**Hand-over after the visit to the regional water authority**

They survey rivers and reservoirs from a dinghy with two people aboard, and floods stop the work. They want a portable unmanned survey boat. It should follow planned lines, log depth and satellite position, and send a camera picture ashore.

- **Volume and cost:** 150 a year, at a factory cost of about 6,000 euros.
- **Carrying:** one person, from an estate car. At most 1.15 m long, 0.65 m wide and 0.45 m high with the antennas off. At most 30 kg with batteries, without their receiver.
- **Water:** weed, gravel and stony banks. Draught up to 170 mm.
- **Duty:** 2.5 hours at 2 m/s, and short runs at 5 m/s against a flood. Radio reach 2 km. Depths to 80 m. It must know its heading while standing still.
- **Their receiver:** 1.5 kg, with a 5/8-11 UNC socket in its base. It needs open sky.
- **Camera:** looks all round, from 10 degrees below the horizon to 60 above.
- **Supply:** 32.4 V nominal and 1,730 W continuous. Their chargers and safety file cover that.
- **Sealing:** IP67 when closed. Full of water and without its cover, it must still float with the receiver on.
- **Rough use:** 260 N on any lifting point, on the towing point, and upward on whatever protects the drive. Shocks of 3 g in any direction. A branch pulling 20 N at an antenna's tip.
- **Service:** a fouled or broken propeller is changed on the bank with hand tools, without opening the hull.

We are a small builder of instrument boats. We can pay for small hard tools, but for nothing the size of a hull. A handful of fitters do all the assembly, so hours count.

**Design reasoning**

## What the numbers ask for

At 2 m/s for 2.5 hours, endurance sizes the batteries. The 5 m/s run and the 1,730 W limit size the drive. Thirty kilograms and 170 mm of draught call for a full, shallow hull. A 260 N lift is the weight of a 26.5 kg boat on one handle.

## One hull with two tunnels

A catamaran is steady, but needs more shells, a hatch for each hull and power cables across the bridge. A single hull takes batteries and electronics through one opening, so I choose that.

One propeller with a rudder loses on depth. To replace two 88 mm ducts at the same loading, it needs a bore of 88 × √2 = 124 mm, about 136 mm over the duct. That leaves 34 mm of the allowed draught for guard, mounting and trim. Two thrusters 240 mm apart also steer without a rudder: one pulling 95 N alone turns the boat with 95 × 0.12 = 11 N m, even at rest.

Each thruster sits in a tunnel. The centre skeg reaches 4 mm below the weed guards, so the boat stands on the skeg.

## Shells without hull-sized hard tools

A hand-laid laminate costs fitters' hours on every boat, and an injection tool of this size is ruled out. Hull and deck are therefore formed from 4 mm ASA sheet over plugs, then routed and drilled in jigs. The cost aim settles this. They are bonded at a 20 mm flange, located by two pins and covered by an EPDM fender.

Forming thins the tunnel roofs to between 2.1 and 2.7 mm. Flat 3 mm ASA seats bonded below give the drive plates a true face. Blind nuts with 2 mm barrels take the plates' screws, so none of these holes leads into the hull.

## A motor that runs wet

A dry motor needs a shaft seal, which wears at 5,300 rpm in silty water. I use a potted, flooded outer-rotor motor that drives the propeller directly.

- **Power:** 1.3 N m at 5,300 rpm is 720 W at the shaft, from 850 W in. Two motors and 30 W of electronics make 1,730 W.
- **Speed:** a 95 mm pitch runs 0.095 × 5,300 / 60 = 8.4 m/s, which leaves slip above 5 m/s.
- **Bearings:** a 626 ball bearing takes thrust both ways; a grooved, water-fed bush guides the aft end.
- **Structure:** three M4 screws clamp bearing tube to spider. At about 2,500 N each, the joint slips at 3 × 2,500 × 0.15 × 0.020 = 22 N m, against a peak of 1.6.

The 85 mm propellers are moulded in glass-filled nylon, since small tools are affordable. Ducts and grilles are printed in ASA. Spider and bearing tube are machined aluminium; cup and shaft are turned stainless.

Round each duct is a stainless cage with slots 7.8 mm wide ahead, folded from 1.52 mm sheet and stiffened by welded side webs.

## Drives that come out from below

Thruster, cable gland and speed controller share one 7.94 mm aluminium plate, which closes a 128 × 42 mm window in the tunnel roof. The controller gives its heat to the water through it. A 2 mm groove squeezes the 3 mm sponge. Spare cable lets the module drop 250 mm and be unplugged outside the hull.

A propeller needs less: four guard screws, four grille screws and two tail-cone screws, with the hull still shut.

## Power and weight in the middle

Two 32.4 V, 23 Ah packs hold 1,490 Wh. Over 2.5 hours that allows 596 W. At full power they share 1,730 / 32.4 = 53 A; each is rated at 60 A. An 80 A fuse and a contactor follow. The stern button opens the contactor.

The packs weigh 4.5 kg each and lift out by their handles. They are strapped into a folded aluminium tray between two ASA bulkheads. A similar shelf carries switchgear and control box. The 344 × 212 mm opening passes the packs, control box, contactor, fuse block and converter, and ten M5 screws close its lid.

## Sounding, position and radio

A 200 kHz transducer sits 4 mm inside the skeg, clear of flat ground. An arch across the skeg behind it lets trapped air escape.

Two satellite antennas 530 mm apart give heading at rest. Two control rods and one mobile rod rise up to 665 mm above the deck and unscrew for transport. A 20 N branch at the tip puts 20 × 670 = 13,400 N mm on the hollow M16 stud, or 60 MPa. A 6.35 mm aluminium doubler spreads it under the deck.

The customer's receiver stands on a 70 mm riser, 20 mm above the camera dome. With its mass 50 mm above its base, 3 g sideways gives 44 × 120 / 196 = 27 MPa at the riser's neck. The riser stows under the hatch.

## The camera head

A geared stepper pans through 2:1 gears, and a slip ring lets it turn endlessly. A micro servo tilts from −15 to 75 degrees. The moving parts weigh about 60 g; even 20 mm off an axis with the boat on its side, they ask 0.012 N m. The drives are rated at 0.04 and 0.06 N m. One fixed dome seals both axes.

## Order of assembly

Blind nuts, most of the foam and the frame with its bus bar go into the open hull, and the seats onto its underside. Fittings and cables go onto the open deck. After bonding, drives and sounder enter from below, the camera from above, and control box, contactor, fuse block, converter and packs through the hatch. These come out the same way.

## Check against the brief

- **Size:** met, within 1,150 × 650 × 450 mm. About 1,060 mm with the tow ring and the stern handle both swung out, 561 mm with the side handles swung out, 398 mm high with the rods off.
- **Mass:** to be tested. The budget is 26.5 kg, but the pieces add up to nearer 29, and denser foam could pass 30, so the foam has to stay at 30 kg/m³. Removing the packs takes off 9 kg.
- **Draught:** to be tested; estimated at 146 mm. The fender runs only just above the water at the stern.
- **Weed, gravel and silt:** to be tested, for clogged slots and for the life of bush and ball bearing.
- **Endurance, 5 m/s, radio reach, depth and heading:** to be tested, heading with the receiver on, as it hides part of the bow antenna's sky. If the heading suffers, that antenna must move.
- **Supply:** 32.4 V met. 1,730 W isn't shown: 2 × 850 + 30 W uses all of it, and these draws are estimates. They have to be measured at the packs, and full throttle capped to suit.
- **Receiver:** thread met, and it stands above the dome. Open sky is missed: the rods remain in its view. Each hides under 2 degrees of the horizon, up to about 40 degrees high: does the authority accept that? If not, shorter rods have to be worked out against the 2 km of radio reach.
- **Camera:** the view all round is missed astern. Travel met, endless pan and −15 to 75 degrees for the −10 to 60 asked. Receiver, riser and rods cross the view astern. The riser alone hides 14 degrees; a receiver 150 mm wide, 102 mm from the camera's axis, hides up to 2 × asin(75 / 102) = 95 degrees of bearing and, straight astern, all from 17 to 60 degrees up. The lid hides all that lies more than about 4 degrees below the horizon there. Will the authority accept that, as the boat can turn on the spot? If not, a second camera that looks astern has to be worked out, with its place, its cable and its share of the radio link.
- **IP67:** to be tested.
- **Swamped:** to be tested. Thirteen foam blocks should leave a few kilograms in reserve, which extra mass eats into.
- **260 N:** to be tested. A handle's tube sees 130 × 61 / 114 = 70 MPa, but the deck, tow eye and guards need a proof load. At the 30 kg limit the boat itself weighs 294 N, so handles and deck must hold 1.5 × 294 = 441 N, the extra half being for a jerky lift; larger backing plates, if needed, add mass. A rock struck at speed can still bend a guard, whose skid stands only 3 mm under the duct. That stays open: if a strike test closes the gap, the guard needs thicker sheet.
- **3 g and the 20 N branch:** to be tested on the whole boat; riser and stud bend at 27 and 60 MPa, where 6061-T6 yields at about 240. Their tightening adds to this, so its torque has to be worked out.
- **Propeller change:** met, ten screws from outside.
- **Cost:** not costed, nor are the fitters' hours for 150 boats a year worked out. Formed shells, moulded propellers and bench-built modules serve it.

The model that follows has no larger backing plates yet, nor anything that the authority's answers may bring. The proof loads, the other open tests and a costing hold up release; the answers are needed before the deck's plug is made.

design.py (build123d, millimetres) builds the pieces and their assembly, and ends with product, the parts list, where each made piece names the folder of its shop programs. Its other words: bodies: what moves as one, the first standing still; joins: how the copies of a body hold; joints: a tree, each at 0 in the pose drawn; couples: gears, screws, belts and cables; cables: drawn only; order: each copy with the way it comes from, and how far; show: about six seconds of the product at work; yearly: how many are made in a year; spec: the ratings, loads, sizes and flows of such a product; drives: what moves each axis; tools: tool points with their payload; balances: it walks, flies, swims or balances. Part 1 of 4:

FILE: design.py
"""Portable unmanned survey boat: two ducted thrusters, echo sounder, RTK receiver and pan-tilt camera."""
import math
from functools import cache

from build123d import *


# ---- Shells: x runs forward from the stern, y to port, z up from the skeg
LENGTH, BEAM = 1000, 488
FENDER_OUT, FENDER_IN, FENDER_H = 8, 9, 20  # beyond the flange's edge, over the flange, high
WALL = 4
STERN, STEM, HALF = FENDER_OUT, LENGTH - FENDER_OUT, BEAM / 2 - FENDER_OUT  # the flange's edge
CORNER_R, NOSE_R, SHOULDER_X = 100, 140, 600
NOSE_X = STEM - NOSE_R
SHOULDER_R = ((NOSE_X - SHOULDER_X) ** 2 + HALF**2 - NOSE_R**2) / (2 * (HALF - NOSE_R))
FLANGE, FLARE_R = 20, 14
SEAM, DECK = 170, 275
FLANK, DECK_R = 24, 28  # the flank's lean from upright, and its shoulder
PAD_H, PAD_LEAN, PAD_R = 8, 40, 10  # the plinth under post and camera
PAD = DECK + PAD_H
PUCK_X, PUCK_D, PUCK_H = 190, 70, 15
PLINTH_D, PLINTH_H, PLINTH_LEAN = 98, 7, 60
POST_X, POST_D, POST_H = 714, 42, 40
CAMERA_X, VENT_X = 816, 900
LAMP_BEARING, LAMP_UP, LAMP_D = 27, 74, 30  # round the shoulder, up the flank, across
BUTTON_Y, BUTTON_UP, BUTTON_HOLE = -112, 52, 19.05  # on the stern slope
STUD, STUD_L, STUD_HOLE, VENT_THREAD, VENT_HOLE = 16, 14, 16.5, 12, 12.3  # deck fittings M16 x 1.5, vent M12 x 1.5
LONG_STUD, LONG_STUD_PLAIN, DOUBLER_T = 23, 7, 6.35  # rods and post bolt through a doubler under the deck
STUD_FLATS, FLATS_L = 14, 17.5  # two flats key each of these studs in its doubler
SEAL_T, SEAL_GAP = 3, 2.3  # flat EPDM, free and squeezed
SEAL_SEAT, SEAL_D, WIDE_SEAT = 21, 27, 36  # a fitting's shoulder bears on the shell inside its seal, and sets the squeeze
FOAM_T, FOAM_GAP, STOP_RIM = 3, 2, 1.5  # sponge under camera, drive plates and control box lid, free and squeezed, and the rim that stops it
BLIND_NUT_D, BLIND_NUT_HOLE, BLIND_NUT_H, BLIND_NUT_THREAD = 7, 7.2, 10, 8.5  # camera, drives, sounder and drain are screwed on from outside
BLIND_NUT_TOP = 2  # its barrel ends inside the thinnest wall: forming draws the tunnels' roofs down to between 2.1 and 2.7
SEAT_T = 3  # drives and sounder seal on flat sheet that is bonded to the shell
DOWEL, DOWEL_IN, DOWEL_SEAT, DOWEL_HOLE = 3, 5, 2.95, 3.3  # two pins under the fender, pressed into the hull, locate the deck
KEEL, CHANNEL = 36, 58
TOPSIDE, CHINE_R, LIP_R = 4, 7, 12
ROCKER_X, ROCKER_R, ROCKER_RISE = 580, 300, 15  # the bow rises early, to match the volume that the tunnels take from the stern
SKEG_X = 460  # aft of here the middle keel is deeper than the weed guards, and the boat stands on it
SHAFT_Y, ROOF = 120, 119
MOUTH, ROOF_R, TUNNEL_LEAN = 116, 8, 5
RAMP_X, RAMP_L = 264, 180
SPONSON_X, SPONSON_L, SPONSON_R = 298, 484, 40
WELL_X, WELL_W, WELL_STRAIGHT, WELL_H, WELL_LEAN, WELL_HOLE = 320, 82, 42, 27, 15, 25  # the oval pocket keeps the transducer's face 4 inside the skeg
AIRWAY_X, AIRWAY_L, AIRWAY_H = WELL_X - 50, 60, 12  # an arch across the skeg, abaft the transducer, lets the air out of its pocket
SOUNDER_D, SOUNDER_H, SOUNDER_PLATE_W, SOUNDER_PLATE_T = 64, 13, 60, 4.76
SOUNDER_BOLTS = [(x, y) for x in (-36, 36) for y in (-17, 17)]
DRAIN_Z, DRAIN_THREAD, DRAIN_FLANGE, DRAIN_T, DRAIN_GROOVE, DRAIN_HOLES = 24, 10, (56, 34), 4.5, 30, [(-21, 0), (21, 0)]
BUTTON_RING, VENT_RING, JACK_RING, SOUNDER_RING, RING_SQUEEZE = (19, 1), (12, 1.5), (16, 1.5), (32, 3), 0.22  # O-rings, bore and cord

# ---- Hatch
HATCH_X, HATCH_L, HATCH_W, HATCH_R = 463, 426, 294, 50
HATCH_WALL, HATCH_LEAN, HATCH_GAP = 3, 30, 2
FINGER_WELL, FINGER_WEB, FINGER_DEPTH, FINGER_LEAN = (64, 28, 12), 18, 18, 5  # two wells in the middle, and the web to lift the lid by
COAMING_H, COAMING_IN, OPENING_IN, HATCH_SCREW_IN = 16, 10, 41, 30  # under the lid
HATCH_STATIONS = (-1, -1 / 3, 1 / 3, 1)  # the screws along each side, evenly from corner to corner
SPONGE_T, SPONGE_GAP, SPONGE_W, SPONGE_EYE, SPONGE_BLEND = 6, 4, 8, 22, 3  # soft EPDM sponge, ASTM D1056 2A1: free, squeezed, wide, across an eye, its blend
HATCH_NUT_D, HATCH_NUT_HOLE, HATCH_NUT_THREAD = 9, 9.2, 9
COAMING = DECK + COAMING_H
LID = COAMING + SPONGE_GAP  # the lid's underside

# ---- Handles
HANDLE_X, HANDLE_UP, STERN_HANDLE_UP = 412, 25, 58  # the side handles' middle; how far up the slope
KNOB_D, KNOB_H, KNOB_PITCH, KNOB_BORE, KNOB_DEPTH = 30, 29, 92, 13.5, 16
PIVOT_H, BOLT_OFFSET, BOLT_THREAD = 18.5, 9.5, 12
KNOB_PIN, KNOB_PIN_X, KNOB_PIN_DEPTH, KNOB_PIN_HOLE = 4, 9, 6, 4.2  # a dowel through deck and backing plate clocks each knob
BAIL_D, BAIL_WALL, BAIL_R, BAIL_L, BAIL_STUB = 12.7, 1.2, 24, 124, 16  # a raised grip leaves 23 for the fingers over the knobs
GRIP_D, GRIP_STUB = 19, 0.5
EYE_UP, EYE_H, EYE_R, EYE_WIRE, EYE_STUD, RING_R, RING_WIRE = 19, 13, 9, 7, 18, 26, 9  # the ring bolt at the stem
EYE_DOUBLER_T, BACKING_T = 3.04, 2.28
LIFTS, FOLDS = (28.4, 28.4, -10.7, 31.2), (190.7, 190.7, 193)  # the three bails and the ring lie on what is under them; folded up, the bails meet the deck again

# ---- Antennas
ROD_X, ROD_PITCH, ROD_D = 110, 118, 18
ROD_TIP, SHORT_ROD_TIP = 665, 635  # above the deck
BASE_D, BASE_NECK, BASE_SWELL, BASE_H, BASE_BORE = 23, 20, 27, 106, 9.5  # the bore passes an SMA plug
BASE_WAIST, FERRULE_H = (36, 42, 64, 70), 34  # where the swelling begins and ends
N_THREAD, N_PITCH, N_DEPTH, N_DRILL = 15.875, 25.4 / 24, 12, 15  # N-type coaxial thread, 5/8-24 UNEF
N_FLATS, N_FLANGE, N_LOCK = 13.6, 4, 5  # the jack's flats and flange, and how far under the flange its set screw bears
SURVEY_THREAD, SURVEY_PITCH, SURVEY_DEPTH = 15.875, 25.4 / 11, 20  # survey receiver's thread, 5/8-11 UNC
RISER_D, RISER_L, RISER_STUD, RISER_NECK, RISER_RELIEF = 25, 70, 15, 12.6, 4  # lifts a receiver 20 above the dome; stowed under the hatch
RISER_X, CLIP_T, CLIP_W, CLIP_BASE, LOOM_CLIP = HATCH_X + 80, 1.5, 12, 19, 12
RISER_DROP, JAW_BORE, JAW_T, JAW_MOUTH = 15, RISER_D - 0.8, 0.6, 21  # the riser hangs in spring clips, whose jaws press on it

# ---- Thrusters: z runs forward along the shaft from the spider's aft face, y up
# At 5300 rpm a propeller takes 1.3 N m and pulls about 95 N from rest; its pitch runs 8.4 m/s.
# The motor's air gap, 41.5 across and 36 long, then carries a shear of 13 kPa.
THRUSTER_X, SHAFT_Z, PLATE_T = 154, 58.5, 7.94
PLATE_Z = ROOF - SEAT_T - PLATE_T
FOOT = PLATE_Z - SHAFT_Z
HUB_D, PROP_D, PROP_PITCH, BLADES, BLADE_TURN, BLADE_Z, PROP_DRAFT = 55, 85, 95, 3, 60, -26, 0.75
BLADE_ROWS = [(23, 28, 4.4), (30, 33, 4), (37, 35, 3.5), (44, 28, 2.8)]  # radius, chord, thickness
BLADE_ROOT_R, HUB_CROWN_R = 1, 12  # half the hub's wall; the blend between the hub's two drafts
GATE_ANGLE, GATE_ROOM = 45, (7, 1)  # the propeller's gate lies on the tail screws' circle; its room in the tail cone, across and deep
DUCT_BORE, DUCT_D, DUCT_FRONT, DUCT_BACK = 88, 100, 12, -46
GRILLE_R, GRILLE_T, GRILLE_L, VANES = 36, 2, 7, 5  # a ring across the outlet leaves no gap over 8
GRILLE_HOLES, GRILLE_LUG, GRILLE_LUG_L, DUCT_EDGE = [(x, y) for x in (-35, 35) for y in (-35, 35)], 10, 14, 2.5
FOOT_W, FOOT_HOLES = 82, [(x, z) for x in (-35.5, 35.5) for z in (-6, -40)]
INSERT_L, FOOT_SINK, PRINT_GAP = 6, 9.2, 0.25
SPIDER_T, ARM_W, ARM_REACH, ARM_ROOT_R, ARM_CHAMFER, ARM_THREAD, PILOT = 10, 6, 46.5, 4, 1.2, 7.5, 24
ARM_ANGLES = (45, 135, 225, 315)
MOTOR_SCREW_R, MOTOR_ANGLES, MOTOR_HEAD_ROOM = 20, (30, 150, 270), (7.6, 4.5)  # three M4 at 2 N m clamp spider and tube, metal on metal, which slips at 22 N m
NOSE_SCREW_R, TAIL_SCREW_R, FLOOD_HOLE = 17, 16, 4
LEAD_D, LEAD_R, LEAD_ANGLES, LEAD_HOLE = 4.4, 17, (68, 90, 112), 5  # three silicone cores of 4 mm2
SLEEVE_D, SLEEVE_BORE, SLEEVE_L, SLEEVE_FLANGE, SLEEVE_FLANGE_T, SLEEVE_HOLE = 5.5, 3.2, 8, 9, 1, 5.7
NOSE_L, TAIL_L = 32, 24
THRUST_BEARING, BEARING_LEDGE, END_PLAY = (6, 19, 6), 16.5, 0.1  # 626, between the tube's shoulder and the spider's
TUBE_FRONT, TUBE_BACK, TUBE_FLANGE, WATER_HOLE, WATER_ANGLES = 8, -53, 6, 3, (225, 315)
BEARING_Z = TUBE_FRONT - THRUST_BEARING[2]
BUSH_D, BUSH_L, BUSH_PRESS, BUSH_BORE = 10, 10, 0.06, 8.1  # pressing closes the bore to 8.04, which leaves the shaft 0.07
STATOR_D, STATOR_BORE, STATOR_FRONT, STATOR_L = 41, 16, -9, 42
CUP_D, CUP_BORE, CUP_FRONT, CUP_FLOOR, CUP_BACK, MAGNET_BACK, MAGNET_L = 50, 46, -8, -55, -62, -48, 36
SHAFT_D, SHAFT_HEAD, SHAFT_TIP, PROP_END = 8, 11, 17, 3
PLATE_W, PLATE_AFT, PLATE_FRONT = 86, -112, 106  # from here on x from the spider, and y from the tunnel's middle
DRIVE_BOLTS, GUARD_BOLTS = ([(x, y) for x in xs for y in (-36.5, 36.5)] for xs in ((-56, 26), (-104, 98)))
WINDOW_X, WINDOW_L, WINDOW_W, GASKET_OUT, GASKET_W = 6, 128, 42, 2, 6.5  # the speed controller comes out through this window in the roof
GLAND_X, GLAND_THREAD, GLAND_H, GLAND_HOLES = 52, 20, 26, [(-1.7, 3), (3.4, 0), (-1.7, -3)]
ESC_X, ESC_SIZE, ESC_HOLES = -12, (34, 62, 20), [(0, -36.5), (0, 36.5)]
ESC_SOCKET, ESC_PHASES, BULLET_H = (0, 18), [(x, -20) for x in (9, 0, -9)], 8
GUARD_T, GUARD_W, GUARD_RISE, GUARD_AFT, GUARD_KNEE, GUARD_LOW = 1.52, 96, 55, -94, 16, 4
GUARD_SLOTS, GUARD_ROWS, GUARD_BAR, GUARD_LEG, GUARD_CORNER = 9, 4, 2.6, 8, 5
CHEEK_SILL, CHEEK_TOP, CHEEK_ROOT, CHEEK_TIP, CHEEK_BRACKET = 28, 50, 26, 10, 18  # its height beside the duct and at the mouth, its legs' widths, the depth of the brackets under the feet
CHEEK_TABS, CHEEK_TAB = (-42, 0), 10  # two tabs of the skid set each cheek for welding

# ---- Camera: z from the pedestal's underside
PEDESTAL_D, PEDESTAL_H, PEDESTAL_R, PEDESTAL_BORE, PEDESTAL_PCD = 120, 41, 6, 96, 108
PEDESTAL_FALL, PEDESTAL_SEAT, PEDESTAL_SINK = 18, 26, 7.5  # the top falls away under the lowest line of sight
NOTCH_W, NOTCH_AT = 16, (0, STOP_RIM - PEDESTAL_D / 2)  # the notch in the rim at its foot
DOME_R, DOME_WALL, DOME_FLANGE, DOME_SEAT, DOME_LEDGE, DOME_Z = 35, 1.5, 80, 39, 4, 55
CAMERA_HOLE = PEDESTAL_BORE
FLOOR_Z, FLOOR_T, FLOOR_PCD, FLOOR_ANGLES = 8, 6, 86, (0, 120, 240)
FLOOR_TOP = FLOOR_Z + FLOOR_T
PAN_BEARING = (12, 21, 5)  # 6801
MODULE, WHEEL_TEETH, PINION_TEETH, BACKLASH = 0.8, 36, 18, 0.08
GEAR_Z, WHEEL_T, PINION_T, PINION_Z, SPINDLE_BORE, SPINDLE_D = 15, 4, 3.5, 12, 6.1, 9
PINION_X = -MODULE * (WHEEL_TEETH + PINION_TEETH) / 2
STEPPER_HOLES = [(PINION_X - 8, y) for y in (-17.5, 17.5)]
RING_HOLES, HALL_AT = [(0, -14), (0, 14)], (0, 27)
STEPPER_BOSS = 9  # its reamed hole sets the gears' centre distance
YOKE_T, YOKE_W, YOKE_HALF, YOKE_HOLES, HORN_REACH = 1.52, 16, 19, [(0, -10), (0, 10)], 11
YOKE_Z = GEAR_Z + WHEEL_T
SERVO_Y, SERVO_HOLES, LENS_X, LENS_HOLES = 4, (-19.2, 8.6), 14.5, [(-9, -9), (9, 9)]
SERVO_WALL, LENS_WALL = 7, 5  # of the cradle, at the screws
CAMERA_Z = PAD + FOAM_GAP
RADAR_X, RADAR_Z, RADAR_HOLES = 12.5, -38, [(-28, 0), (28, 0)]  # it hangs under the camera, and looks over the tow fitting through bare ASA
HANGER_W, HANGER_LOW, HANGER_HOLES, HANGER_SOCKET = 66, -52, [(25, -14), (25, 14)], (-10, 0)

# ---- Frames and electrics
SHEET_T, BEND_R, FLANGE_H = 1.9, 2.5, 28
BULKHEAD_T, AFT_X, MID_X, FORE_X = 4, 232, 400, 660
LOOM_Z, GROMMET_HOLE = 192, 25
DRIVE_BIGHT, SOUNDER_BIGHT = (50, 86, 130, 176), (380, 40, 78)  # spare cable: aft, fore, low and high behind each drive; fore, across and high over the sounder
SHELF_Z, SHELF_HALF, TRAY_Z = 134, 185, 78  # undersides
SHELF_BOLT_Y, TRAY_BOLT_Y, BOLT_UP = 130, 90, 18
PACK, PACK_X, PACK_Y, PACK_PLUG_X, PACK_PAD_T = (236, 123, 87), 532, 65.3, -102, 2
PACK_GRIP, POWER_SOCKET, POWER_PLUG_H = (100, 30), (12, 24, 8), 20  # the room under a pack's handle; the socket in a pack or speed controller
TRAY_HALF, STRAP_X, STRAP_W, STRAP_T = 129, (458, 606), 25, 1.2
LUG_W, LUG_H, LUG_BAR, LUG_SLOT = 44, 72, 8, 6  # the straps hook into four lugs, just under the packs' tops
BUFFER = (20, 150, 9)  # high, long, thick
PACK_Z = TRAY_Z + SHEET_T + PACK_PAD_T
BOW_GNSS_AT, BOW_GNSS_Z, MAST_W, MAST_BOLT_Z = (710, -100), DECK - WALL - PUCK_H - 4, 44, 176  # the second antenna lies close under the foredeck
SHELF_TOP = SHELF_Z + SHEET_T
BOX_AT, BOX_L, BOX_W, BOX_H, BOX_WALL, BOX_FLOOR, BOX_R, BOX_POCKET_R = (312, 85), 126, 166, 38, 8, 3, 8, 7
BOX_RIB, BOX_BAYS = 10, [(-38, 50), (38, 52)]  # the ribs between two bays (middle, width) take the pillars' blind threads
BOX_EAR, BOX_EAR_T, BOX_LID_T, BOX_THREAD, PILLAR_THREAD = 14, 5, 4.76, 9, 6.8
BOX_SEAT = BOX_H - FOAM_GAP
BOX_FEET = [(-10, -90), (69, -89), (70, 12)]  # all three lie under the hatch
BOX_SCREWS = [(x, y) for x in (-59, 59) for y in (-68, 0, 68)]
BOARD_AT, BOARD_L, BOARD_W, BOARD_R, BOARD_T = (0, -38), 106, 70, 6, 1.6
BOARD_HOLES = [(x, y) for x in (-48, 48) for y in (-30, 30)]
CARD, CARDS_AT = (46, 71), [(-26, 38), (26, 38)]
CARD_HOLES = [(x, y) for x in (-19, 19) for y in (-31, 31)]
STANDOFF_H = 6
STANDOFFS = [(BOARD_AT[0] + x, BOARD_AT[1] + y) for x, y in BOARD_HOLES] + [(u + x, v + y) for u, v in CARDS_AT for x, y in CARD_HOLES]
SOCKETS = {"power": (38, -58), "contactor": (0, -58), "sounder": (-38, -20), "camera": (38, 18), "starboard drive": (-38, -58), "port drive": (-38, 18), "lamp": (0, 18), "service": (38, -20)}
CODINGS = {"power": "L-coded 5-way", "contactor": "T-coded 4-way", "sounder": "A-coded 4-way", "camera": "A-coded 17-way", "starboard drive": "B-coded 5-way", "port drive": "D-coded 4-way",
           "lamp": "A-coded 8-way", "service": "X-coded 8-way"}  # no plug fits another's socket
HEADERS = {"power": (-42, -17), "contactor": (-28, -17), "sounder": (12, 16), "camera": (34, -17), "starboard drive": (-46, 16), "port drive": (-37, 16), "lamp": (10, -17), "service": (-2, 16),
           "receiver": (-30, 30), "modem": (12, 30)}  # on the board
JACKS = {"aft GNSS": (-44, 56), "bow GNSS": (-22, 56), "port rod": (0, 56), "middle rod": (22, 56), "starboard rod": (44, 56)}
PIGTAILS = dict(zip(JACKS, (-30, -9, 14, 36, 28)))  # the x at which each jack's lead ends on its card
BOX_VENT_AT = (0, -20)  # its membrane lets the board's sensor feel the damp of the hull's air
SMA_THREAD, SMA_PITCH = 6.35, 25.4 / 36  # SMA, 1/4-36 UNS
LID_TOP = SHELF_TOP + BOX_H + BOX_LID_T
CONTACTOR_AT, FUSE_AT, BUS_AT, SENSE_AT, CONVERTER_AT, SOUNDER_WAY = (300, -48), (358, -48), (350, -155), (288, -116), (344, -100), (260, -54)
EARS = {CONTACTOR_AT: 27, FUSE_AT: 27, BUS_AT: 19, SENSE_AT: 24}  # half the pitch of each one's screws
CONVERTER_SIZE, CONVERTER_EAR, EAR_T = (36, 58, 22), 36, 3
GEAR_SCREWS = [(CONVERTER_AT[0] + s * CONVERTER_EAR, CONVERTER_AT[1]) for s in (-1, 1)] + [(x, y + s * e) for (x, y), e in EARS.items() for s in (-1, 1)]
SHELF_NUTS = [(BOX_AT[0] + x, BOX_AT[1] + y) for x, y in BOX_FEET] + GEAR_SCREWS
LIMBER_W, LIMBER_H = 20, 8  # bilge water runs aft to the drain

# ---- Flotation: closed-cell foam, all of it fast in hull and deck, keeps the boat and a receiver up when it is full of water
SIDE_FOAM_X, SIDE_FOAM_L, SIDE_FOAM_Y, SIDE_FOAM_TOP, SHOULDER_FOAM_Z = 408, 200, 135, SEAM + 10, SEAM + 46
KEEL_FOAM, WELL_FOAM, STERN_FOAM, TRAY_FOAM, STERN_FOAM_X = (160, 94, 65), (160, 84, 46), (160, 190, 92), (180, 104, 36), 148
QUARTER_FOAM_X, QUARTER_FOAM_L, QUARTER_FOAM_Y = 108, 120, 144
BOW_FOAM = (FORE_X + BULKHEAD_T, 128, SEAM + 52, 184, 16)  # aft face, length, top, half width, taper
PEAK_FOAM = (820, 104, SEAM + 42, 127, 31)

BOTTOM = (Align.CENTER, Align.CENTER, Align.MIN)
TOP = (Align.CENTER, Align.CENTER, Align.MAX)
FLIP = Rot(180, 0, 0)


def sin(a):
    return math.sin(math.radians(a))


def cos(a):
    return math.cos(math.radians(a))


def tan(a):
    return math.tan(math.radians(a))


def polar(r, a):
    return r * cos(a), r * sin(a)


def facing(origin, z, x=None):
    return Location(Plane(origin=origin, z_dir=z, x_dir=x))


def edges_at(shape, z):
    return [e for e in shape.edges() if abs(e.bounding_box().min.Z - z) < 1e-3 and abs(e.bounding_box().max.Z - z) < 1e-3]


def creases(solid, where):
    """The sharp edges of a solid whose middle lies where asked."""
    sides = {}
    for face in solid.faces():
        for edge in face.edges():
            sides.setdefault(edge, []).append(face)
    return [e for e, f in sides.items() if len(f) == 2 and where(e @ 0.5) and f[0].normal_at(e @ 0.5).get_angle(f[1].normal_at(e @ 0.5)) > 1]


def outline(*corners, plane=Plane.XZ):
    """A closed sketch through corners (u, v); a third number rounds that corner, or chamfers it if negative."""
    with BuildSketch() as sketch:
        with BuildLine():
            Polyline(*[c[:2] for c in corners], close=True)
        make_face()
        for u, v, size in (c for c in corners if len(c) > 2):
            corner = sketch.vertices().sort_by_distance((u, v))[0]
            fillet(corner, size) if size > 0 else chamfer(corner, -size)
    return plane * sketch.face()


def hexagon(flats, z=0):
    with BuildSketch(Plane.XY.offset(z)) as sketch:
        RegularPolygon(flats / 2, 6, major_radius=False)
    return sketch.sketch


def bore(d, depth, point=False):
    """A hole's room, from z = 0 down; with the drill's point if asked."""
    with BuildPart() as room:
        revolve(outline((0, 0), (d / 2, 0), (d / 2, -depth), (0, -depth - point * d / 2 / tan(59))), Axis.Z)
    return room.part


def tapped(d, pitch, depth, drill=0):
    """A blind tapped hole's room: the thread, and the drilled hole under it."""
    core, end = (drill or d - pitch) / 2, -depth - 2 * pitch
    with BuildPart() as room:
        revolve(outline((0, 0), (d / 2, 0), (d / 2, -depth), (core, -depth), (core, end), (0, end - core / tan(59))), Axis.Z)
    return room.part


def strip(points, t, radius, plane=Plane.XZ):
    """The section of bent sheet: its outer face runs through points, with the metal on the left."""
    p = [Vector(*q) for q in points]
    ways = [(b - a).normalized() for a, b in zip(p, p[1:])]
    left = [Vector(-w.Y, w.X) for w in ways]
    shift = [left[0], *((a + b) / (1 + a.dot(b)) for a, b in zip(left, left[1:])), left[-1]]
    turns = [0, *(a.cross(b).Z for a, b in zip(ways, ways[1:])), 0]
    near = [(q.X, q.Y, *([radius + t * (k > 0)] if k else [])) for q, k in zip(p, turns)]
    far = [((q + s * t).X, (q + s * t).Y, *([radius + t * (k < 0)] if k else [])) for q, s, k in zip(p, shift, turns)]
    return outline(*near, *far[::-1], plane=plane)


# ======== Shells


def plan(inset=0):
    """The boat's outline, so far inside the flange's edge."""
    centre = Vector(SHOULDER_X, HALF - SHOULDER_R)
    cheek = centre + (Vector(NOSE_X, 0) - centre).normalized() * (SHOULDER_R - inset)
    aft, side, r = STERN + inset, HALF - inset, CORNER_R - inset
    with BuildSketch() as sketch:
        with BuildLine():
            for s in (1, -1):
                RadiusArc((aft, s * (side - r)), (aft + r, s * side), s * r)
                Line((aft + r, s * side), (SHOULDER_X, s * side))
                RadiusArc((SHOULDER_X, s * side), (cheek.X, s * cheek.Y), s * (SHOULDER_R - inset))
            ThreePointArc((cheek.X, cheek.Y), (STEM - inset, 0), (cheek.X, -cheek.Y))
            Line((aft, r - side), (aft, side - r))
        make_face()
    return sketch.face()


def hatch_plan(inset=0):
    with BuildSketch() as sketch:
        with Locations((HATCH_X, 0)):
            RectangleRounded(HATCH_L - 2 * inset, HATCH_W - 2 * inset, HATCH_R - inset)
    return sketch.face()


def disc(x, d):
    with BuildSketch() as sketch:
        with Locations((x, 0)):
            Circle(d / 2)
    return sketch.face()


def oval(width, x=0):
    """The plan of the sounder's pocket, seat and plate."""
    with BuildSketch() as sketch:
        with Locations((x, 0)):
            SlotCenterToCenter(WELL_STRAIGHT, width)
    return sketch.face()


def pad_plan(inset=0):
    """The pear-shaped plinth under post and camera."""
    small, large = POST_D / 2 + 5 - inset, PEDESTAL_D / 2 + 5 - inset
    angle = 90 + math.degrees(math.asin((large - small) / (CAMERA_X - POST_X)))
    (u, v), (p, q) = polar(small, angle), polar(large, angle)
    with BuildSketch() as sketch:
        with BuildLine():
            ThreePointArc((POST_X + u, v), (POST_X - small, 0), (POST_X + u, -v))
            ThreePointArc((CAMERA_X + p, -q), (CAMERA_X + large, 0), (CAMERA_X + p, q))
            for s in (1, -1):
                Line((POST_X + u, s * v), (CAMERA_X + p, s * q))
        make_face()
    return sketch.face()


def mesa(foot, z0, z1, lean, radius=0):
    """An outline raised (or sunk) from z0 to z1, with leaning sides and a round shoulder."""
    with BuildPart() as body:
        with BuildSketch(Plane.XY.offset(z0)):
            add(foot)
        extrude(amount=abs(z1 - z0), dir=(0, 0, z1 - z0))
        draft(body.faces().filter_by(Plane.XY, reverse=True), Plane.XY.offset(z0), lean if z1 > z0 else -lean)
        if radius:
            fillet(edges_at(body, z1), radius)
    return body.part


def mitre(wall, lean):
    """How far the foot of a leaning wall moves in, from its outer to its inner face."""
    return wall * tan(45 - lean / 2)


def feet_on(body, z):
    """The edges where raised or sunk shapes meet the level face at z."""
    return [e for f in body.faces().filter_by(Plane.XY) if abs(f.center().Z - z) < 1e-3 for w in f.inner_wires() for e in w.edges()]


def on_flank(x, y, bearing, up):
    """A place on the deck's slope, so far up from the flange's edge at x, y, which faces that bearing: z out, y up the slope."""
    out = Vector(*polar(1, bearing))
    at = Vector(x, y, SEAM + WALL + up * cos(FLANK)) - out * (FLANGE + up * sin(FLANK))
    return facing(at, out * cos(FLANK) + Vector(0, 0, sin(FLANK)), (-out.Y, out.X, 0))


def on_shoulder(side):
    u, v = polar(SHOULDER_R, 90 - LAMP_BEARING)
    return on_flank(SHOULDER_X + u, side * (HALF - SHOULDER_R + v), side * (90 - LAMP_BEARING), LAMP_UP)


HANDLES = [on_flank(HANDLE_X, HALF, 90, HANDLE_UP), on_flank(HANDLE_X, -HALF, -90, HANDLE_UP), on_flank(STERN, 0, 180, STERN_HANDLE_UP)]
KNOBS = [h * Rot(0, 0, a) * Pos(KNOB_PITCH / 2, 0) for h in HANDLES for a in (0, 180)]
BOLTS = [k * Pos(-BOLT_OFFSET, 0) for k in KNOBS]
KNOB_PINS = [k * Pos(KNOB_PIN_X, 0) for k in KNOBS]
EYE = on_flank(STEM, 0, 0, EYE_UP)
LAMPS = [on_shoulder(1), on_shoulder(-1)]
BUTTON = on_flank(STERN, BUTTON_Y, 180, BUTTON_UP)
RODS = [Pos(ROD_X, k * ROD_PITCH, DECK) for k in (1, 0, -1)]
PUCK, POST, VENT = Pos(PUCK_X, 0, DECK + PLINTH_H), Pos(POST_X, 0, PAD), Pos(VENT_X, 0, DECK)
PEDESTAL_HOLES = [polar(PEDESTAL_PCD / 2, a) for a in range(45, 360, 90)]
CORNER_SCREW = (HATCH_R - HATCH_SCREW_IN) * cos(45) - HATCH_R
HATCH_SCREWS = [(HATCH_X + u * (HATCH_L / 2 + (CORNER_SCREW if v else -HATCH_SCREW_IN)), v * (HATCH_W / 2 + (CORNER_SCREW if abs(u) == 1 else -HATCH_SCREW_IN)))
                for u in HATCH_STATIONS for v in (-1, 0, 1) if abs(u) == 1 or v]
DOWELS = [Pos(x, 0, SEAM) for x in (STERN + DOWEL_IN, STEM - DOWEL_IN)]
CAMERA_BOLTS = [Pos(CAMERA_X + x, y, PAD) for x, y in PEDESTAL_HOLES]
DECK_HOLES = [*((at, STUD_HOLE) for at in (*RODS, PUCK, POST, *LAMPS)), (VENT, VENT_HOLE), (BUTTON, BUTTON_HOLE), (EYE, 8.4), *((at, 6.6) for at in BOLTS), *((at, KNOB_PIN_HOLE) for at in KNOB_PINS),
              *((at, BLIND_NUT_HOLE) for at in CAMERA_BOLTS), *((Pos(x, y, COAMING), HATCH_NUT_HOLE) for x, y in HATCH_SCREWS), *((at * Pos(0, 0, WALL), DOWEL_HOLE) for at in DOWELS)]
DRAIN = facing((STERN + FLANGE + (SEAM - WALL - DRAIN_Z) * tan(TOPSIDE), 0, DRAIN_Z), (-cos(TOPSIDE), 0, -sin(TOPSIDE)), (0, 1, 0))
WELL = Pos(WELL_X, 0, WELL_H) * FLIP
ROOF_BOLTS = [Pos(THRUSTER_X + x, s * SHAFT_Y + y, ROOF) * FLIP for s in (1, -1) for x, y in DRIVE_BOLTS + GUARD_BOLTS]
WELL_BOLTS, DRAIN_BOLTS = [WELL * Pos(x, y) for x, y in SOUNDER_BOLTS], [DRAIN * Pos(x, y) for x, y in DRAIN_HOLES]
HULL_BOLTS = ROOF_BOLTS + WELL_BOLTS + DRAIN_BOLTS
HULL_HOLES = [(DRAIN, STUD_HOLE), (WELL, WELL_HOLE), *((at, BLIND_NUT_HOLE) for at in HULL_BOLTS), *((at * FLIP * Pos(0, 0, WALL), DOWEL_SEAT) for at in DOWELS)]


@cache
def deck_body(wall):
    """The deck as a solid on a sheet: wall 0 gives its outside, WALL its inside."""
    foot, top = SEAM + WALL - wall, DECK - wall
    with BuildPart() as body:
        with Locations((LENGTH / 2, 0, foot)):
            Box(LENGTH + 60, BEAM + 60, 20, align=TOP)
        add(mesa(plan(FLANGE + mitre(wall, FLANK)), foot, top, FLANK, DECK_R - wall))
        fillet(feet_on(body, foot), FLARE_R + wall)
        add(mesa(hatch_plan(COAMING_IN + mitre(wall, 20)), top, top + COAMING_H, 20, 9 - wall))
        add(mesa(pad_plan(mitre(wall, PAD_LEAN) - PAD_H * tan(PAD_LEAN)), top, top + PAD_H, PAD_LEAN, PAD_R - wall))
        add(mesa(disc(PUCK_X, PLINTH_D - 2 * mitre(wall, PLINTH_LEAN)), top, top + PLINTH_H, PLINTH_LEAN, PAD_R - wall))
        fillet(feet_on(body, top), 2 + wall)
    return body.part


def make_deck():
    with BuildPart() as deck:
        add(deck_body(0))
        add(deck_body(WALL), mode=Mode.SUBTRACT)
        extrude(plan(), LID, dir=(0, 0, 1), mode=Mode.INTERSECT)
        extrude(Pos(0, 0, DECK) * hatch_plan(OPENING_IN), 2 * COAMING_H, mode=Mode.SUBTRACT)
        with Locations((CAMERA_X, 0, PAD)):
            Hole(CAMERA_HOLE / 2, 2 * WALL)
        add([at * Pos(0, 0, 1) * bore(d, WALL + 3) for at, d in DECK_HOLES], mode=Mode.SUBTRACT)
    return deck.part


def under_ramp(x0, x1, z0, z1, wall):
    """In the side view, all under a line that runs level at z0, then through two arcs from x0 to x1, and on at z1."""
    run, rise = (x1 - x0) / 2, (z1 - z0) / 2
    bend = (run**2 + rise**2) / (2 * rise)
    turn = math.degrees(math.asin(run / bend))
    with BuildSketch(Plane.XZ) as sketch:
        with BuildLine():
            first = JernArc((x0, z0 + wall), (1, 0), abs(bend - wall), turn)
            second = JernArc(first @ 1, first % 1, abs(bend + wall), -turn)
            Polyline(second @ 1, (ROCKER_X + 30, z1 + wall), (ROCKER_X + 30, -5), (0, -5), (0, z0 + wall), first @ 0)
        make_face()
    return sketch.sketch


def airway(wall):
    """In the side view, the arch that opens the sounder's pocket to both tunnels."""
    run, rise = AIRWAY_L / 4, AIRWAY_H / 2
    bend = (run**2 + rise**2) / (2 * rise)
    turn = math.degrees(math.asin(run / bend))
    with BuildSketch(Plane.XZ) as sketch:
        with BuildLine():
            aft = JernArc((AIRWAY_X - AIRWAY_L / 2, wall), (1, 0), bend - wall, turn)
            crest = JernArc(aft @ 1, aft % 1, bend + wall, -2 * turn)
            fore = JernArc(crest @ 1, crest % 1, bend - wall, turn)
            Polyline(fore @ 1, (AIRWAY_X, -5), aft @ 0)
        make_face()
    return sketch.sketch


def tunnel_body(wall):
    """The port tunnel: a flat roof over the thruster, a ramp down, and a shallow channel that opens out round the sponson."""
    grow = wall / cos(TUNNEL_LEAN)
    inner, outer = SHAFT_Y - MOUTH / 2 - grow, SHAFT_Y + MOUTH / 2 + grow
    with BuildPart() as body:
        with BuildSketch(Plane.XY.offset(-10)):
            Polygon((-20, inner), (ROCKER_X + 60, inner), (ROCKER_X + 60, BEAM), (-20, BEAM), align=None)
            with Locations((SPONSON_X, outer + BEAM / 2)):
                RectangleRounded(SPONSON_L - 2 * grow, BEAM, SPONSON_R - grow, mode=Mode.SUBTRACT)
        extrude(amount=SEAM)
        draft(body.faces().filter_by(Plane.XY, reverse=True), Plane.XY.offset(KEEL), TUNNEL_LEAN)
        extrude(under_ramp(RAMP_X, RAMP_X + RAMP_L, ROOF, CHANNEL, wall), BEAM - 20, dir=(0, 1, 0), mode=Mode.INTERSECT)
        fillet(creases(body.part, lambda p: 1 < p.X < ROCKER_X + 29 and p.Y < BEAM - 21 and p.Z > KEEL + 1), ROOF_R + wall)
    return body.part


@cache
def hull_body(wall):
    """The hull as a solid under a sheet: wall 0 gives its outside, WALL its inside."""
    foot, keel, tunnel = SEAM - WALL + wall, KEEL + wall, tunnel_body(wall)
    with BuildPart() as body:
        for width, low in ((BEAM + 100, keel), (2 * SHAFT_Y, wall)):
            with Locations((10, 0, low)):
                Box(ROCKER_X - 10, width, DECK - low, align=(Align.MIN, Align.CENTER, Align.MIN))
        add([tunnel, tunnel.mirror(Plane.XZ)], mode=Mode.SUBTRACT)
        extrude(under_ramp(SKEG_X, ROCKER_X, 0, KEEL, wall), SHAFT_Y, both=True, mode=Mode.SUBTRACT)
        extrude(airway(wall), SHAFT_Y, both=True, mode=Mode.SUBTRACT)
        fillet(creases(body.part, lambda p: 11 < p.X < ROCKER_X - 1 and abs(p.Y) < BEAM / 2 + 49 and p.Z < keel + 1), LIP_R - wall)
        revolve(body.faces().sort_by(Axis.X)[-1], Axis((ROCKER_X, 0, KEEL + ROCKER_R), (0, -1, 0)), ROCKER_RISE)
        extrude(body.faces().sort_by(Axis((0, 0, 0), (cos(ROCKER_RISE), 0, sin(ROCKER_RISE))))[-1], LENGTH / 2)
        add(mesa(plan(FLANGE + mitre(wall, TOPSIDE)), foot, -5, TOPSIDE), mode=Mode.INTERSECT)
        fillet(creases(body.part, lambda p: p.Z < foot - 1), CHINE_R - wall)
        add(mesa(oval(WELL_W + 2 * mitre(wall, WELL_LEAN), WELL_X), wall, wall + WELL_H, WELL_LEAN, 3 + wall), mode=Mode.SUBTRACT)
        fillet(creases(body.part, lambda p: abs(p.X - WELL_X) < WELL_W and p.Z < WELL_H), 7 - wall)
        with Locations((LENGTH / 2, 0, foot)):
            Box(LENGTH + 20, BEAM + 20, 20, align=BOTTOM)
        fillet(feet_on(body, foot), 3 + wall)
    return body.part


def window(x=0, y=0, grow=0):
    with BuildSketch() as sketch:
        with Locations((x + WINDOW_X, y)):
            RectangleRounded(WINDOW_L + 2 * grow, WINDOW_W + 2 * grow, 10 + grow)
    return sketch.face()


def make_hull():
    with BuildPart() as hull:
        add(hull_body(0))
        add(hull_body(WALL), mode=Mode.SUBTRACT)
        extrude(plan(), DECK, dir=(0, 0, 1), mode=Mode.INTERSECT)
        extrude([window(THRUSTER_X, s * SHAFT_Y) for s in (1, -1)], SEAM, mode=Mode.SUBTRACT)
        add([at * Pos(0, 0, 1) * bore(d, WALL + 3) for at, d in HULL_HOLES], mode=Mode.SUBTRACT)
    return hull.part


def finger_well(side, grow):
    length, width, corner = FINGER_WELL
    with BuildSketch() as sketch:
        with Locations((HATCH_X, side * (FINGER_WEB + width) / 2)):
            RectangleRounded(length + 2 * grow, width + 2 * grow, corner + grow)
    return sketch.face()


def hatch_body(wall):
    """The lid as a solid, drawn on past its rim: wall 0 gives its outside, HATCH_WALL its inside."""
    low, top = DECK + HATCH_GAP - 8, LID + HATCH_WALL - wall
    with BuildPart() as body:
        add(mesa(hatch_plan(wall / cos(HATCH_LEAN) - 8 * tan(HATCH_LEAN)), low, top, HATCH_LEAN, 12 - wall))
        for side in (1, -1):
            add(mesa(finger_well(side, mitre(wall, FINGER_LEAN)), top, top - FINGER_DEPTH, FINGER_LEAN, 5 + wall), mode=Mode.SUBTRACT)
        fillet(feet_on(body, top), 5 - wall)
    return body.part


def make_hatch():
    with BuildPart() as hatch:
        add(hatch_body(0))
        add(hatch_body(HATCH_WALL), mode=Mode.SUBTRACT)
        split(bisect_by=Plane.XY.offset(DECK + HATCH_GAP))
        with Locations([(x, y, LID + HATCH_WALL) for x, y in HATCH_SCREWS]):
            Hole(5.5 / 2, 2 * HATCH_WALL)
    return hatch.part


def make_hatch_gasket():
    """A band along the screws, with an eye round each nut; it is narrow, so that it does not bow lid and coaming apart."""
    with BuildPart() as gasket:
        with BuildSketch() as band:
            add(hatch_plan(HATCH_SCREW_IN - SPONGE_W / 2))
            add(hatch_plan(HATCH_SCREW_IN + SPONGE_W / 2), mode=Mode.SUBTRACT)
            with Locations([Location((x, y), math.degrees(math.atan2(x - HATCH_X, -y))) for x, y in HATCH_SCREWS]):
                Circle(SPONGE_EYE / 2)
            fillet([v for v in band.vertices() if any(math.dist((v.X, v.Y), at) < SPONGE_EYE / 2 + 1e-3 for at in HATCH_SCREWS)], SPONGE_BLEND)
            with Locations(HATCH_SCREWS):
                Circle(HATCH_NUT_HOLE / 2, mode=Mode.SUBTRACT)
        extrude(amount=SPONGE_T)
    return gasket.part


def make_hatch_nut():
    """A blind nut bonded under the coaming; its barrel sets the gasket's squeeze."""
    top = WALL + SPONGE_GAP
    with BuildPart() as nut:
        revolve(outline((0, -8), (7, -8, -0.5), (7, 0), (HATCH_NUT_D / 2, 0), (HATCH_NUT_D / 2, top, -0.4), (0, top)), Axis.Z)
        add(Pos(0, 0, top) * tapped(5, 0.8, HATCH_NUT_THREAD), mode=Mode.SUBTRACT)
    return nut.part


def make_blind_nut():
    """Bonded into the shell from inside. Its thread has no way through, so its screw may be wet."""
    with BuildPart() as nut:
        revolve(outline((0, -BLIND_NUT_H), (4, -BLIND_NUT_H, -0.5), (4, -2), (6, -2, -0.3), (6, 0), (BLIND_NUT_D / 2, 0), (BLIND_NUT_D / 2, BLIND_NUT_TOP, -0.4), (0, BLIND_NUT_TOP)), Axis.Z)
        add(Pos(0, 0, BLIND_NUT_TOP) * tapped(4, 0.7, BLIND_NUT_THREAD), mode=Mode.SUBTRACT)
    return nut.part


def make_fender():
    """A U-channel rubbing strip that grips both flanges."""
    h = FENDER_H / 2
    with BuildPart() as fender:
        section = outline((-FENDER_OUT, -h, 8), (FENDER_IN, -h, 4), (FENDER_IN, -WALL), (-0.3, -WALL), (-0.3, WALL), (FENDER_IN, WALL), (FENDER_IN, h, 4), (-FENDER_OUT, h, 8))
        sweep(Pos(STERN, 0, SEAM) * section, Pos(0, 0, SEAM) * plan().outer_wire())
    return fender.part


# ======== Deck fittings


def stud(seat, length=STUD_L, hollow=0):
    """The corners of a fitting's shoulder and its M16 x 1.5 stud, from the seal's face down."""
    return (seat / 2, 0), (seat / 2, -SEAL_GAP), (STUD / 2, -SEAL_GAP), (STUD / 2, -length, -1), (hollow / 2, -length)


def flats(across, z, length):
    """What two flats take off a stud, from z up."""
    with BuildPart() as room:
        with Locations([(0, s * (across + STUD) / 2, z) for s in (1, -1)]):
            Box(STUD, STUD, length, align=BOTTOM)
    return room.part


def keyhole():
    """The double-D hole for a stud with flats."""
    with BuildSketch() as sketch:
        Circle(STUD_HOLE / 2)
        Rectangle(2 * STUD, STUD_FLATS + 0.3, mode=Mode.INTERSECT)
    return sketch.face()


def make_antenna_base():
    r, neck, swell = BASE_D / 2, BASE_NECK / 2, BASE_SWELL / 2
    with BuildPart() as base:
        revolve(outline((BASE_BORE / 2, BASE_H), (r, BASE_H, -0.8), (r, 84), (neck, 79), *zip((neck, swell, swell, neck), BASE_WAIST[::-1]), (neck, 13), (SEAL_D / 2, 3), (SEAL_D / 2, 0, -0.3),
                        *stud(SEAL_SEAT, LONG_STUD, BASE_BORE)), Axis.Z)
        add(Pos(0, 0, BASE_H) * tapped(N_THREAD, N_PITCH, N_DEPTH, N_DRILL), mode=Mode.SUBTRACT)
        add([flats(STUD_FLATS, -LONG_STUD, FLATS_L), JACK_LOCK * bore(3, r)], mode=Mode.SUBTRACT)
    return base.part


JACK_LOCK = facing((0, BASE_D / 2, BASE_H - N_LOCK), (0, 1, 0))


def make_receiver_post():
    r = POST_D / 2
    with BuildPart() as post:
        revolve(outline((0, POST_H), (r - 1.5, POST_H, 5), (r, 6), (r, 0, -0.3), *stud(WIDE_SEAT, LONG_STUD)), Axis.Z)
        add(Pos(0, 0, POST_H) * tapped(SURVEY_THREAD, SURVEY_PITCH, SURVEY_DEPTH), mode=Mode.SUBTRACT)
        add(flats(STUD_FLATS, -LONG_STUD, FLATS_L), mode=Mode.SUBTRACT)
    return post.part


def make_receiver_riser():
    """A 5/8-11 UNC stud at each end: one for the post, one for the socket in a survey receiver's base."""
    end, neck, crest = RISER_L / 2, RISER_NECK / 2, SURVEY_THREAD / 2
    half = [(RISER_D / 2, end, -0.5), (neck, end), (neck, end + RISER_RELIEF), (crest, end + RISER_RELIEF), (crest, end + RISER_STUD, -1.5), (0, end + RISER_STUD)]
    with BuildPart() as riser:
        revolve(outline(*half, *[(r, -z, *edge) for r, z, *edge in half[::-1]]), Axis.Z)
    return riser.part


def make_riser_clip():
    """A tool clip of spring strip with flared lips, on a self-adhesive foot; the riser lies along x."""
    throat = RISER_DROP + math.sqrt(JAW_BORE**2 - JAW_MOUTH**2) / 2
    with BuildSketch() as inside:
        with Locations((0, RISER_DROP)):
            Circle(JAW_BORE / 2)
        with Locations((0, JAW_T)):
            Rectangle(CLIP_BASE, RISER_DROP, align=(Align.CENTER, Align.MIN))
        with Locations((0, throat - JAW_MOUTH / 2)):
            Rectangle(RISER_D, RISER_D, 45, align=Align.MIN)
        fillet(inside.vertices(), 1.5)
    with BuildPart() as clip:
        with BuildSketch(Plane.YZ):
            offset(inside.sketch, JAW_T)
            add(inside.sketch, mode=Mode.SUBTRACT)
            with Locations((0, throat + JAW_MOUTH / 2 + 6)):
                Rectangle(2 * RISER_D, 2 * RISER_D, 45, align=Align.MAX, mode=Mode.INTERSECT)
        extrude(amount=CLIP_BASE / 2, both=True)
    return clip.part


def make_clip(d, mouth):
    """An open spring clip on a self-adhesive base; what it holds lies along x."""
    with BuildPart() as clip:
        Box(CLIP_BASE, CLIP_BASE, CLIP_T + 0.5, align=BOTTOM)
        with BuildSketch(Plane.YZ):
            with Locations((0, in_clip(d))):
                Circle(d / 2 + CLIP_T)
                Circle(d / 2, mode=Mode.SUBTRACT)
                Rectangle(mouth, d, align=(Align.CENTER, Align.MIN), mode=Mode.SUBTRACT)
        extrude(amount=CLIP_W / 2, both=True)
    return clip.part


def in_clip(d):
    return d / 2 + CLIP_T + 1


def make_ring(outer, inner, t):
    with BuildPart() as ring:
        with BuildSketch():
            Circle(outer / 2)
            Circle(inner / 2, mode=Mode.SUBTRACT)
        extrude(amount=t)
    return ring.part


def make_stud_seal():
    return make_ring(SEAL_D, SEAL_SEAT, SEAL_T)


def make_wide_seal():
    return make_ring(POST_D, WIDE_SEAT, SEAL_T)


def make_rod_doubler():
    """Spreads the bending of the three rods over the deck."""
    hole = keyhole()
    with BuildPart() as doubler:
        with BuildSketch():
            with Locations((5, 0)):
                RectangleRounded(44, 2 * ROD_PITCH + 44, 15)
            with GridLocations(0, ROD_PITCH, 1, 3):
                add(hole, mode=Mode.SUBTRACT)
        extrude(amount=DOUBLER_T)
    return doubler.part


def make_post_doubler():
    with BuildPart() as doubler:
        with BuildSketch():
            with Locations((13, 0)):
                SlotOverall(66, 40)
            add(keyhole(), mode=Mode.SUBTRACT)
        extrude(amount=DOUBLER_T)
    return doubler.part


def make_eye_doubler():
    """A strip along the straight line of the bow's slope."""
    with BuildPart() as doubler:
        with BuildSketch():
            with Locations((0, -12)):
                SlotOverall(48, 17, rotation=90)
            Circle(8.4 / 2, mode=Mode.SUBTRACT)
        extrude(amount=EYE_DOUBLER_T)
    return doubler.part


def make_o_ring(inner, cord):
    with BuildPart() as ring:
        Torus((inner + cord) / 2, cord / 2)
    return ring.part


def ring_groove(inner, cord):
    """The room for an O-ring under a flange."""
    return make_ring(inner + 2.5 * cord, inner, cord * (1 - RING_SQUEEZE))


def make_coax_bung():
    with BuildPart() as bung:
        revolve(outline((1.5, -1.5), (6.5, -1.5), (6.5, 0), (BASE_BORE / 2 + 0.6, 0), (BASE_BORE / 2 + 0.6, 8, -1), (1.5, 8)), Axis.Z)
    return bung.part


def knob_blank():
    return outline((0, 0), (KNOB_D / 2, 0, -0.5), (KNOB_D / 2, KNOB_H, 7), (0, KNOB_H))

def make_handle_knob():
    with BuildPart() as knob:
        revolve(knob_blank(), Axis.Z)
        add(facing((KNOB_D / 2, 0, PIVOT_H), (1, 0, 0)) * bore(KNOB_BORE, KNOB_DEPTH, point=True), mode=Mode.SUBTRACT)
        add(Pos(-BOLT_OFFSET, 0) * FLIP * tapped(6, 1, BOLT_THREAD), mode=Mode.SUBTRACT)
        add(Pos(KNOB_PIN_X, 0) * FLIP * bore(KNOB_PIN + 0.1, KNOB_PIN_DEPTH, point=True), mode=Mode.SUBTRACT)
    return knob.part


def make_bow_eye():
    with BuildPart() as eye:
        revolve(outline((0, -EYE_STUD), (4, -EYE_STUD, -0.8), (4, 0), (9.5, 0), (9.5, 3, 1), (5, 6), (0, 6)), Axis.Z)
        with Locations((0, 0, EYE_H)):
            Torus(EYE_R, EYE_WIRE / 2, rotation=(0, 90, 0))
    return eye.part


def make_tow_ring():
    with BuildPart() as ring:
        with Locations((0, -RING_R)):
            Torus(RING_R, RING_WIRE / 2)
    return ring.part


def bent_tube(outer, inner, stub):
    """A handle's shape: a straight grip whose two ends bend back and turn in, along the x axis."""
    x = BAIL_L / 2
    with BuildPart() as tube:
        with BuildLine() as path:
            Line((x - stub, 0), (x, 0))
            ThreePointArc((x, 0), (x + BAIL_R, -BAIL_R), (x, -2 * BAIL_R))
            Line((x, -2 * BAIL_R), (-x, -2 * BAIL_R))
            ThreePointArc((-x, -2 * BAIL_R), (-x - BAIL_R, -BAIL_R), (-x, 0))
            Line((-x, 0), (stub - x, 0))
        with BuildSketch(Plane.YZ.offset(x - stub)):
            Circle(outer / 2)
            Circle(inner / 2, mode=Mode.SUBTRACT)
        sweep(path=path.wire())
    return tube.part


def make_bail():
    return bent_tube(BAIL_D, BAIL_D - 2 * BAIL_WALL, BAIL_STUB)


def make_grip():
    return bent_tube(GRIP_D, BAIL_D, GRIP_STUB)


def make_backing_plate():
    screws, pins = KNOB_PITCH - 2 * BOLT_OFFSET, KNOB_PITCH + 2 * KNOB_PIN_X
    with BuildPart() as plate:
        with BuildSketch():
            SlotCenterToCenter(pins, 24)
            for pitch, d in ((screws, 6.6), (pins, KNOB_PIN_HOLE)):
                with GridLocations(pitch, 0, 2, 1):
                    Circle(d / 2, mode=Mode.SUBTRACT)
        extrude(amount=BACKING_T)
    return plate.part


def make_n_jack():
    """N bulkhead jack, MIL-STD-348, mounted from the front: a flange with a hexagon and an O-ring, and two flats on its shank."""
    r, top = N_THREAD / 2, N_FLANGE + 11
    with BuildPart() as jack:
        revolve(outline((0, -10), (r, -10, -0.6), (r, 0), (11, 0), (11, 1.8), (r, 1.8), (r, top, -0.6), (4, top), (4, top - 7), (0, top - 7)), Axis.Z)
        extrude(hexagon(18), N_FLANGE)
        add([ring_groove(*JACK_RING), flats(N_FLATS, -10, 9)], mode=Mode.SUBTRACT)
    return jack.part


def make_ferrule():
    with BuildPart() as ferrule:
        revolve(outline((N_THREAD / 2, 0), (10, 0, -0.6), (10, 15, -0.6), (8, 15), (8, 18), (9.8, 18, -0.6), (9.8, FERRULE_H), (0, FERRULE_H), (0, 11), (N_THREAD / 2, 11)), Axis.Z)
    return ferrule.part


def make_rod(tip=ROD_TIP):
    top, r = tip - SEAL_GAP - BASE_H - N_FLANGE, ROD_D / 2
    with BuildPart() as rod:
        revolve(outline((0, FERRULE_H), (r, FERRULE_H), (r, top - 22), (r + 1.2, top - 22), (r + 1.2, top, 3), (0, top)), Axis.Z)
    return rod.part


def make_gnss_antenna():
    r = PUCK_D / 2
    with BuildPart() as puck:
        revolve(outline(*stud(WIDE_SEAT)[::-1], (r, 0), (r, 3), (r - 0.6, 3), (r - 2, PUCK_H - 2, 7), (0, PUCK_H)), Axis.Z)
    return puck.part


def make_lamp():
    r = LAMP_D / 2
    with BuildPart() as lamp:
        revolve(outline(*stud(SEAL_SEAT)[::-1], (r, 0), (r, 3, -0.8), (r - 2, 3), (r - 2, 14, 10), (0, 14)), Axis.Z)
    return lamp.part


def make_vent():
    with BuildPart() as vent:
        revolve(outline((2.5, -10), (VENT_THREAD / 2, -10, -0.8), (VENT_THREAD / 2, 0), (7, 0), (7, 7), (9.5, 7), (9.5, 17, 3), (0, 17), (0, 4), (2.5, 4)), Axis.Z)
        extrude(hexagon(17), 4)
        add(ring_groove(*VENT_RING), mode=Mode.SUBTRACT)
    return vent.part


def make_drain_socket():
    """A transom drain with an oval flange: its two screws take the plug's torque, and the groove sets the seal's squeeze."""
    with BuildPart() as socket:
        with BuildSketch(Plane.XY.offset(-SEAL_GAP)):
            SlotOverall(*DRAIN_FLANGE)
        extrude(amount=SEAL_GAP + DRAIN_T)
        Cylinder(STUD / 2, STUD_L, align=TOP)
        chamfer(edges_at(socket, DRAIN_T) + edges_at(socket, -STUD_L), 1)
        add(Pos(0, 0, -SEAL_GAP) * make_ring(DRAIN_GROOVE, SEAL_SEAT, SEAL_GAP), mode=Mode.SUBTRACT)
        Hole(DRAIN_THREAD / 2)
        with Locations(DRAIN_HOLES):
            Hole(4.5 / 2)
    return socket.part


def make_drain_plug():
    with BuildPart() as plug:
        revolve(outline((0, 1 - STUD_L), (DRAIN_THREAD / 2, 1 - STUD_L, -0.8), (DRAIN_THREAD / 2, DRAIN_T), (9.5, DRAIN_T), (9.5, DRAIN_T + 3, -0.6), (0, DRAIN_T + 3)), Axis.Z)
        extrude(hexagon(13, DRAIN_T + 3), 4)
    return plug.part


def make_button():
    with BuildPart() as button:
        revolve(outline((0, -30), (8.5, -30), (8.5, -16), (9.5, -16), (9.5, 0), (11, 0), (11, 2, -0.8), (8.4, 2), (8.4, 1.6), (7.25, 1.6), (7.25, 2.3), (0, 2.3)), Axis.Z)
        with Locations((-4.75, 0, -30), (4.75, 0, -30)):
            Box(0.5, 2.8, 7, align=TOP)
        add(ring_groove(*BUTTON_RING), mode=Mode.SUBTRACT)
    return button.part


def make_transducer():
    """An M12 x 1 socket, IEC 61076-2, lies in the end of its stem."""
    with BuildPart() as transducer:
        revolve(outline(*stud(WIDE_SEAT)[::-1], (SOUNDER_D / 2, 0), (SOUNDER_D / 2, SOUNDER_H, 3), (0, SOUNDER_H)), Axis.Z)
        add(Pos(0, 0, -STUD_L) * FLIP * bore(12, 8), mode=Mode.SUBTRACT)
    return transducer.part


def well_plate(t, hole):
    with BuildPart() as plate:
        extrude(oval(SOUNDER_PLATE_W), t, dir=(0, 0, 1))
        Hole(hole / 2)
        with Locations(SOUNDER_BOLTS):
            Hole(4.5 / 2)
    return plate.part


def make_sounder_seat():
    """Bonded into the pocket's roof: a flat face for the O-ring. Its hole passes the transducer's nut and plug."""
    return well_plate(SEAT_T, WELL_HOLE)


def make_sounder_plate():
    """Takes the transducer on the bench, and is screwed into the pocket from outside."""
    with BuildPart() as plate:
        add(well_plate(SOUNDER_PLATE_T, STUD_HOLE))
        add(ring_groove(*SOUNDER_RING), mode=Mode.SUBTRACT)
    return plate.part


# ======== Thrusters

LEAD_HOLES = [polar(LEAD_R, a) for a in LEAD_ANGLES]
MOTOR_HOLES = [polar(MOTOR_SCREW_R, a) for a in MOTOR_ANGLES]
WATER_WAYS = [facing((*polar(HUB_D / 2, a), -TUBE_FLANGE / 2), (*polar(1, a), 0)) for a in WATER_ANGLES]


def make_spider():
    with BuildPart() as spider:
        with BuildSketch() as arms:
            Circle(HUB_D / 2)
            for angle in ARM_ANGLES[:2]:
                RectangleRounded(2 * ARM_REACH, ARM_W, 1.5, rotation=angle)
            fillet([v for v in arms.vertices() if abs(math.hypot(v.X, v.Y) - HUB_D / 2) < 1e-3 and abs(v.X * v.Y) > 1], ARM_ROOT_R)
        extrude(amount=SPIDER_T)
        chamfer([e for f in spider.faces().filter_by(Plane.XY) for e in f.edges()], ARM_CHAMFER)
        with Locations(FLIP):
            CounterBoreHole(BEARING_LEDGE / 2, PILOT / 2, TUBE_FRONT + END_PLAY)
        sides = spider.faces().sort_by(Axis.Z)
        chamfer([e for f in (sides[0], sides[-1]) for e in f.inner_wires()[0].edges()], 0.4)
        with Locations(MOTOR_HOLES):
            Hole(4.5 / 2)
        with Locations((NOSE_SCREW_R, 0), (-NOSE_SCREW_R, 0)):
            Hole(3 / 2)
        with Locations(LEAD_HOLES):
            Hole(LEAD_HOLE / 2)
        add([arm(a, ARM_REACH) * tapped(3, 0.5, ARM_THREAD) for a in ARM_ANGLES], mode=Mode.SUBTRACT)
    return spider.part


def arm(angle, r):
    """A place on the line of one of the spider's arms, facing out."""
    return facing((*polar(r, angle), SPIDER_T / 2), (*polar(1, angle), 0))


def make_bearing_tube():
    """The ball bearing sits in its front end and the bush in its aft end; two holes in the flange bring water to the bush."""
    seat, pilot, r, race, ledge = STATOR_BORE / 2 - 0.025, PILOT / 2 - 0.025, BUSH_D / 2, THRUST_BEARING[1] / 2 - 0.005, BEARING_LEDGE / 2
    with BuildPart() as tube:
        revolve(outline((r, TUBE_BACK, -0.3), (seat, TUBE_BACK, -0.5), (seat, STATOR_FRONT), (10, STATOR_FRONT), (10, -TUBE_FLANGE), (HUB_D / 2, -TUBE_FLANGE, -0.5), (HUB_D / 2, 0, -0.5), (pilot, 0),
                        (pilot, TUBE_FRONT, -0.5), (race, TUBE_FRONT, -0.3), (race, BEARING_Z), (ledge, BEARING_Z), (ledge, BEARING_Z - 1), (r, BEARING_Z - 1)), Axis.Z)
        add([at * bore(WATER_HOLE, HUB_D / 2) for at in WATER_WAYS], mode=Mode.SUBTRACT)
        with Locations(MOTOR_HOLES):
            Hole(4 / 2)
        with Locations(LEAD_HOLES):
            Hole(LEAD_HOLE / 2)
    return tube.part


def make_rotor_cup():
    r, seat, ledge = CUP_D / 2 - 0.05, CUP_BORE / 2, CUP_BORE / 2 - 1.5
    with BuildPart() as cup:
        revolve(outline((SHAFT_D / 2, CUP_BACK, -0.3), (r, CUP_BACK, -0.8), (r, CUP_FRONT, -0.3), (seat, CUP_FRONT, -0.4), (seat, MAGNET_BACK), (ledge, MAGNET_BACK), (ledge, CUP_FLOOR), (SHAFT_D / 2, CUP_FLOOR)), Axis.Z)
        with Locations((TAIL_SCREW_R, 0), (-TAIL_SCREW_R, 0)):
            Hole(3 / 2)
        with Locations((0, TAIL_SCREW_R), (0, -TAIL_SCREW_R)):
            Hole(FLOOD_HOLE / 2)
    return cup.part


def make_shaft():
    """Pressed into the cup up to its head; a lock nut clamps the ball bearing, which takes the thrust both ways, against its shoulder."""
    run, press, seat, tip = SHAFT_D / 2 - 0.015, SHAFT_D / 2 + 0.015, THRUST_BEARING[0] / 2 + 0.003, THRUST_BEARING[0] / 2
    with BuildPart() as shaft:
        revolve(outline((0, CUP_BACK - 2.8), (SHAFT_HEAD / 2, CUP_BACK - 2.8, -0.3), (SHAFT_HEAD / 2, CUP_BACK), (press, CUP_BACK), (press, CUP_FLOOR - 1), (run, CUP_FLOOR), (run, BEARING_Z),
                        (seat, BEARING_Z), (seat, TUBE_FRONT - 2), (tip, TUBE_FRONT - 1.5), (tip, SHAFT_TIP, -0.6), (0, SHAFT_TIP)), Axis.Z)
    return shaft.part
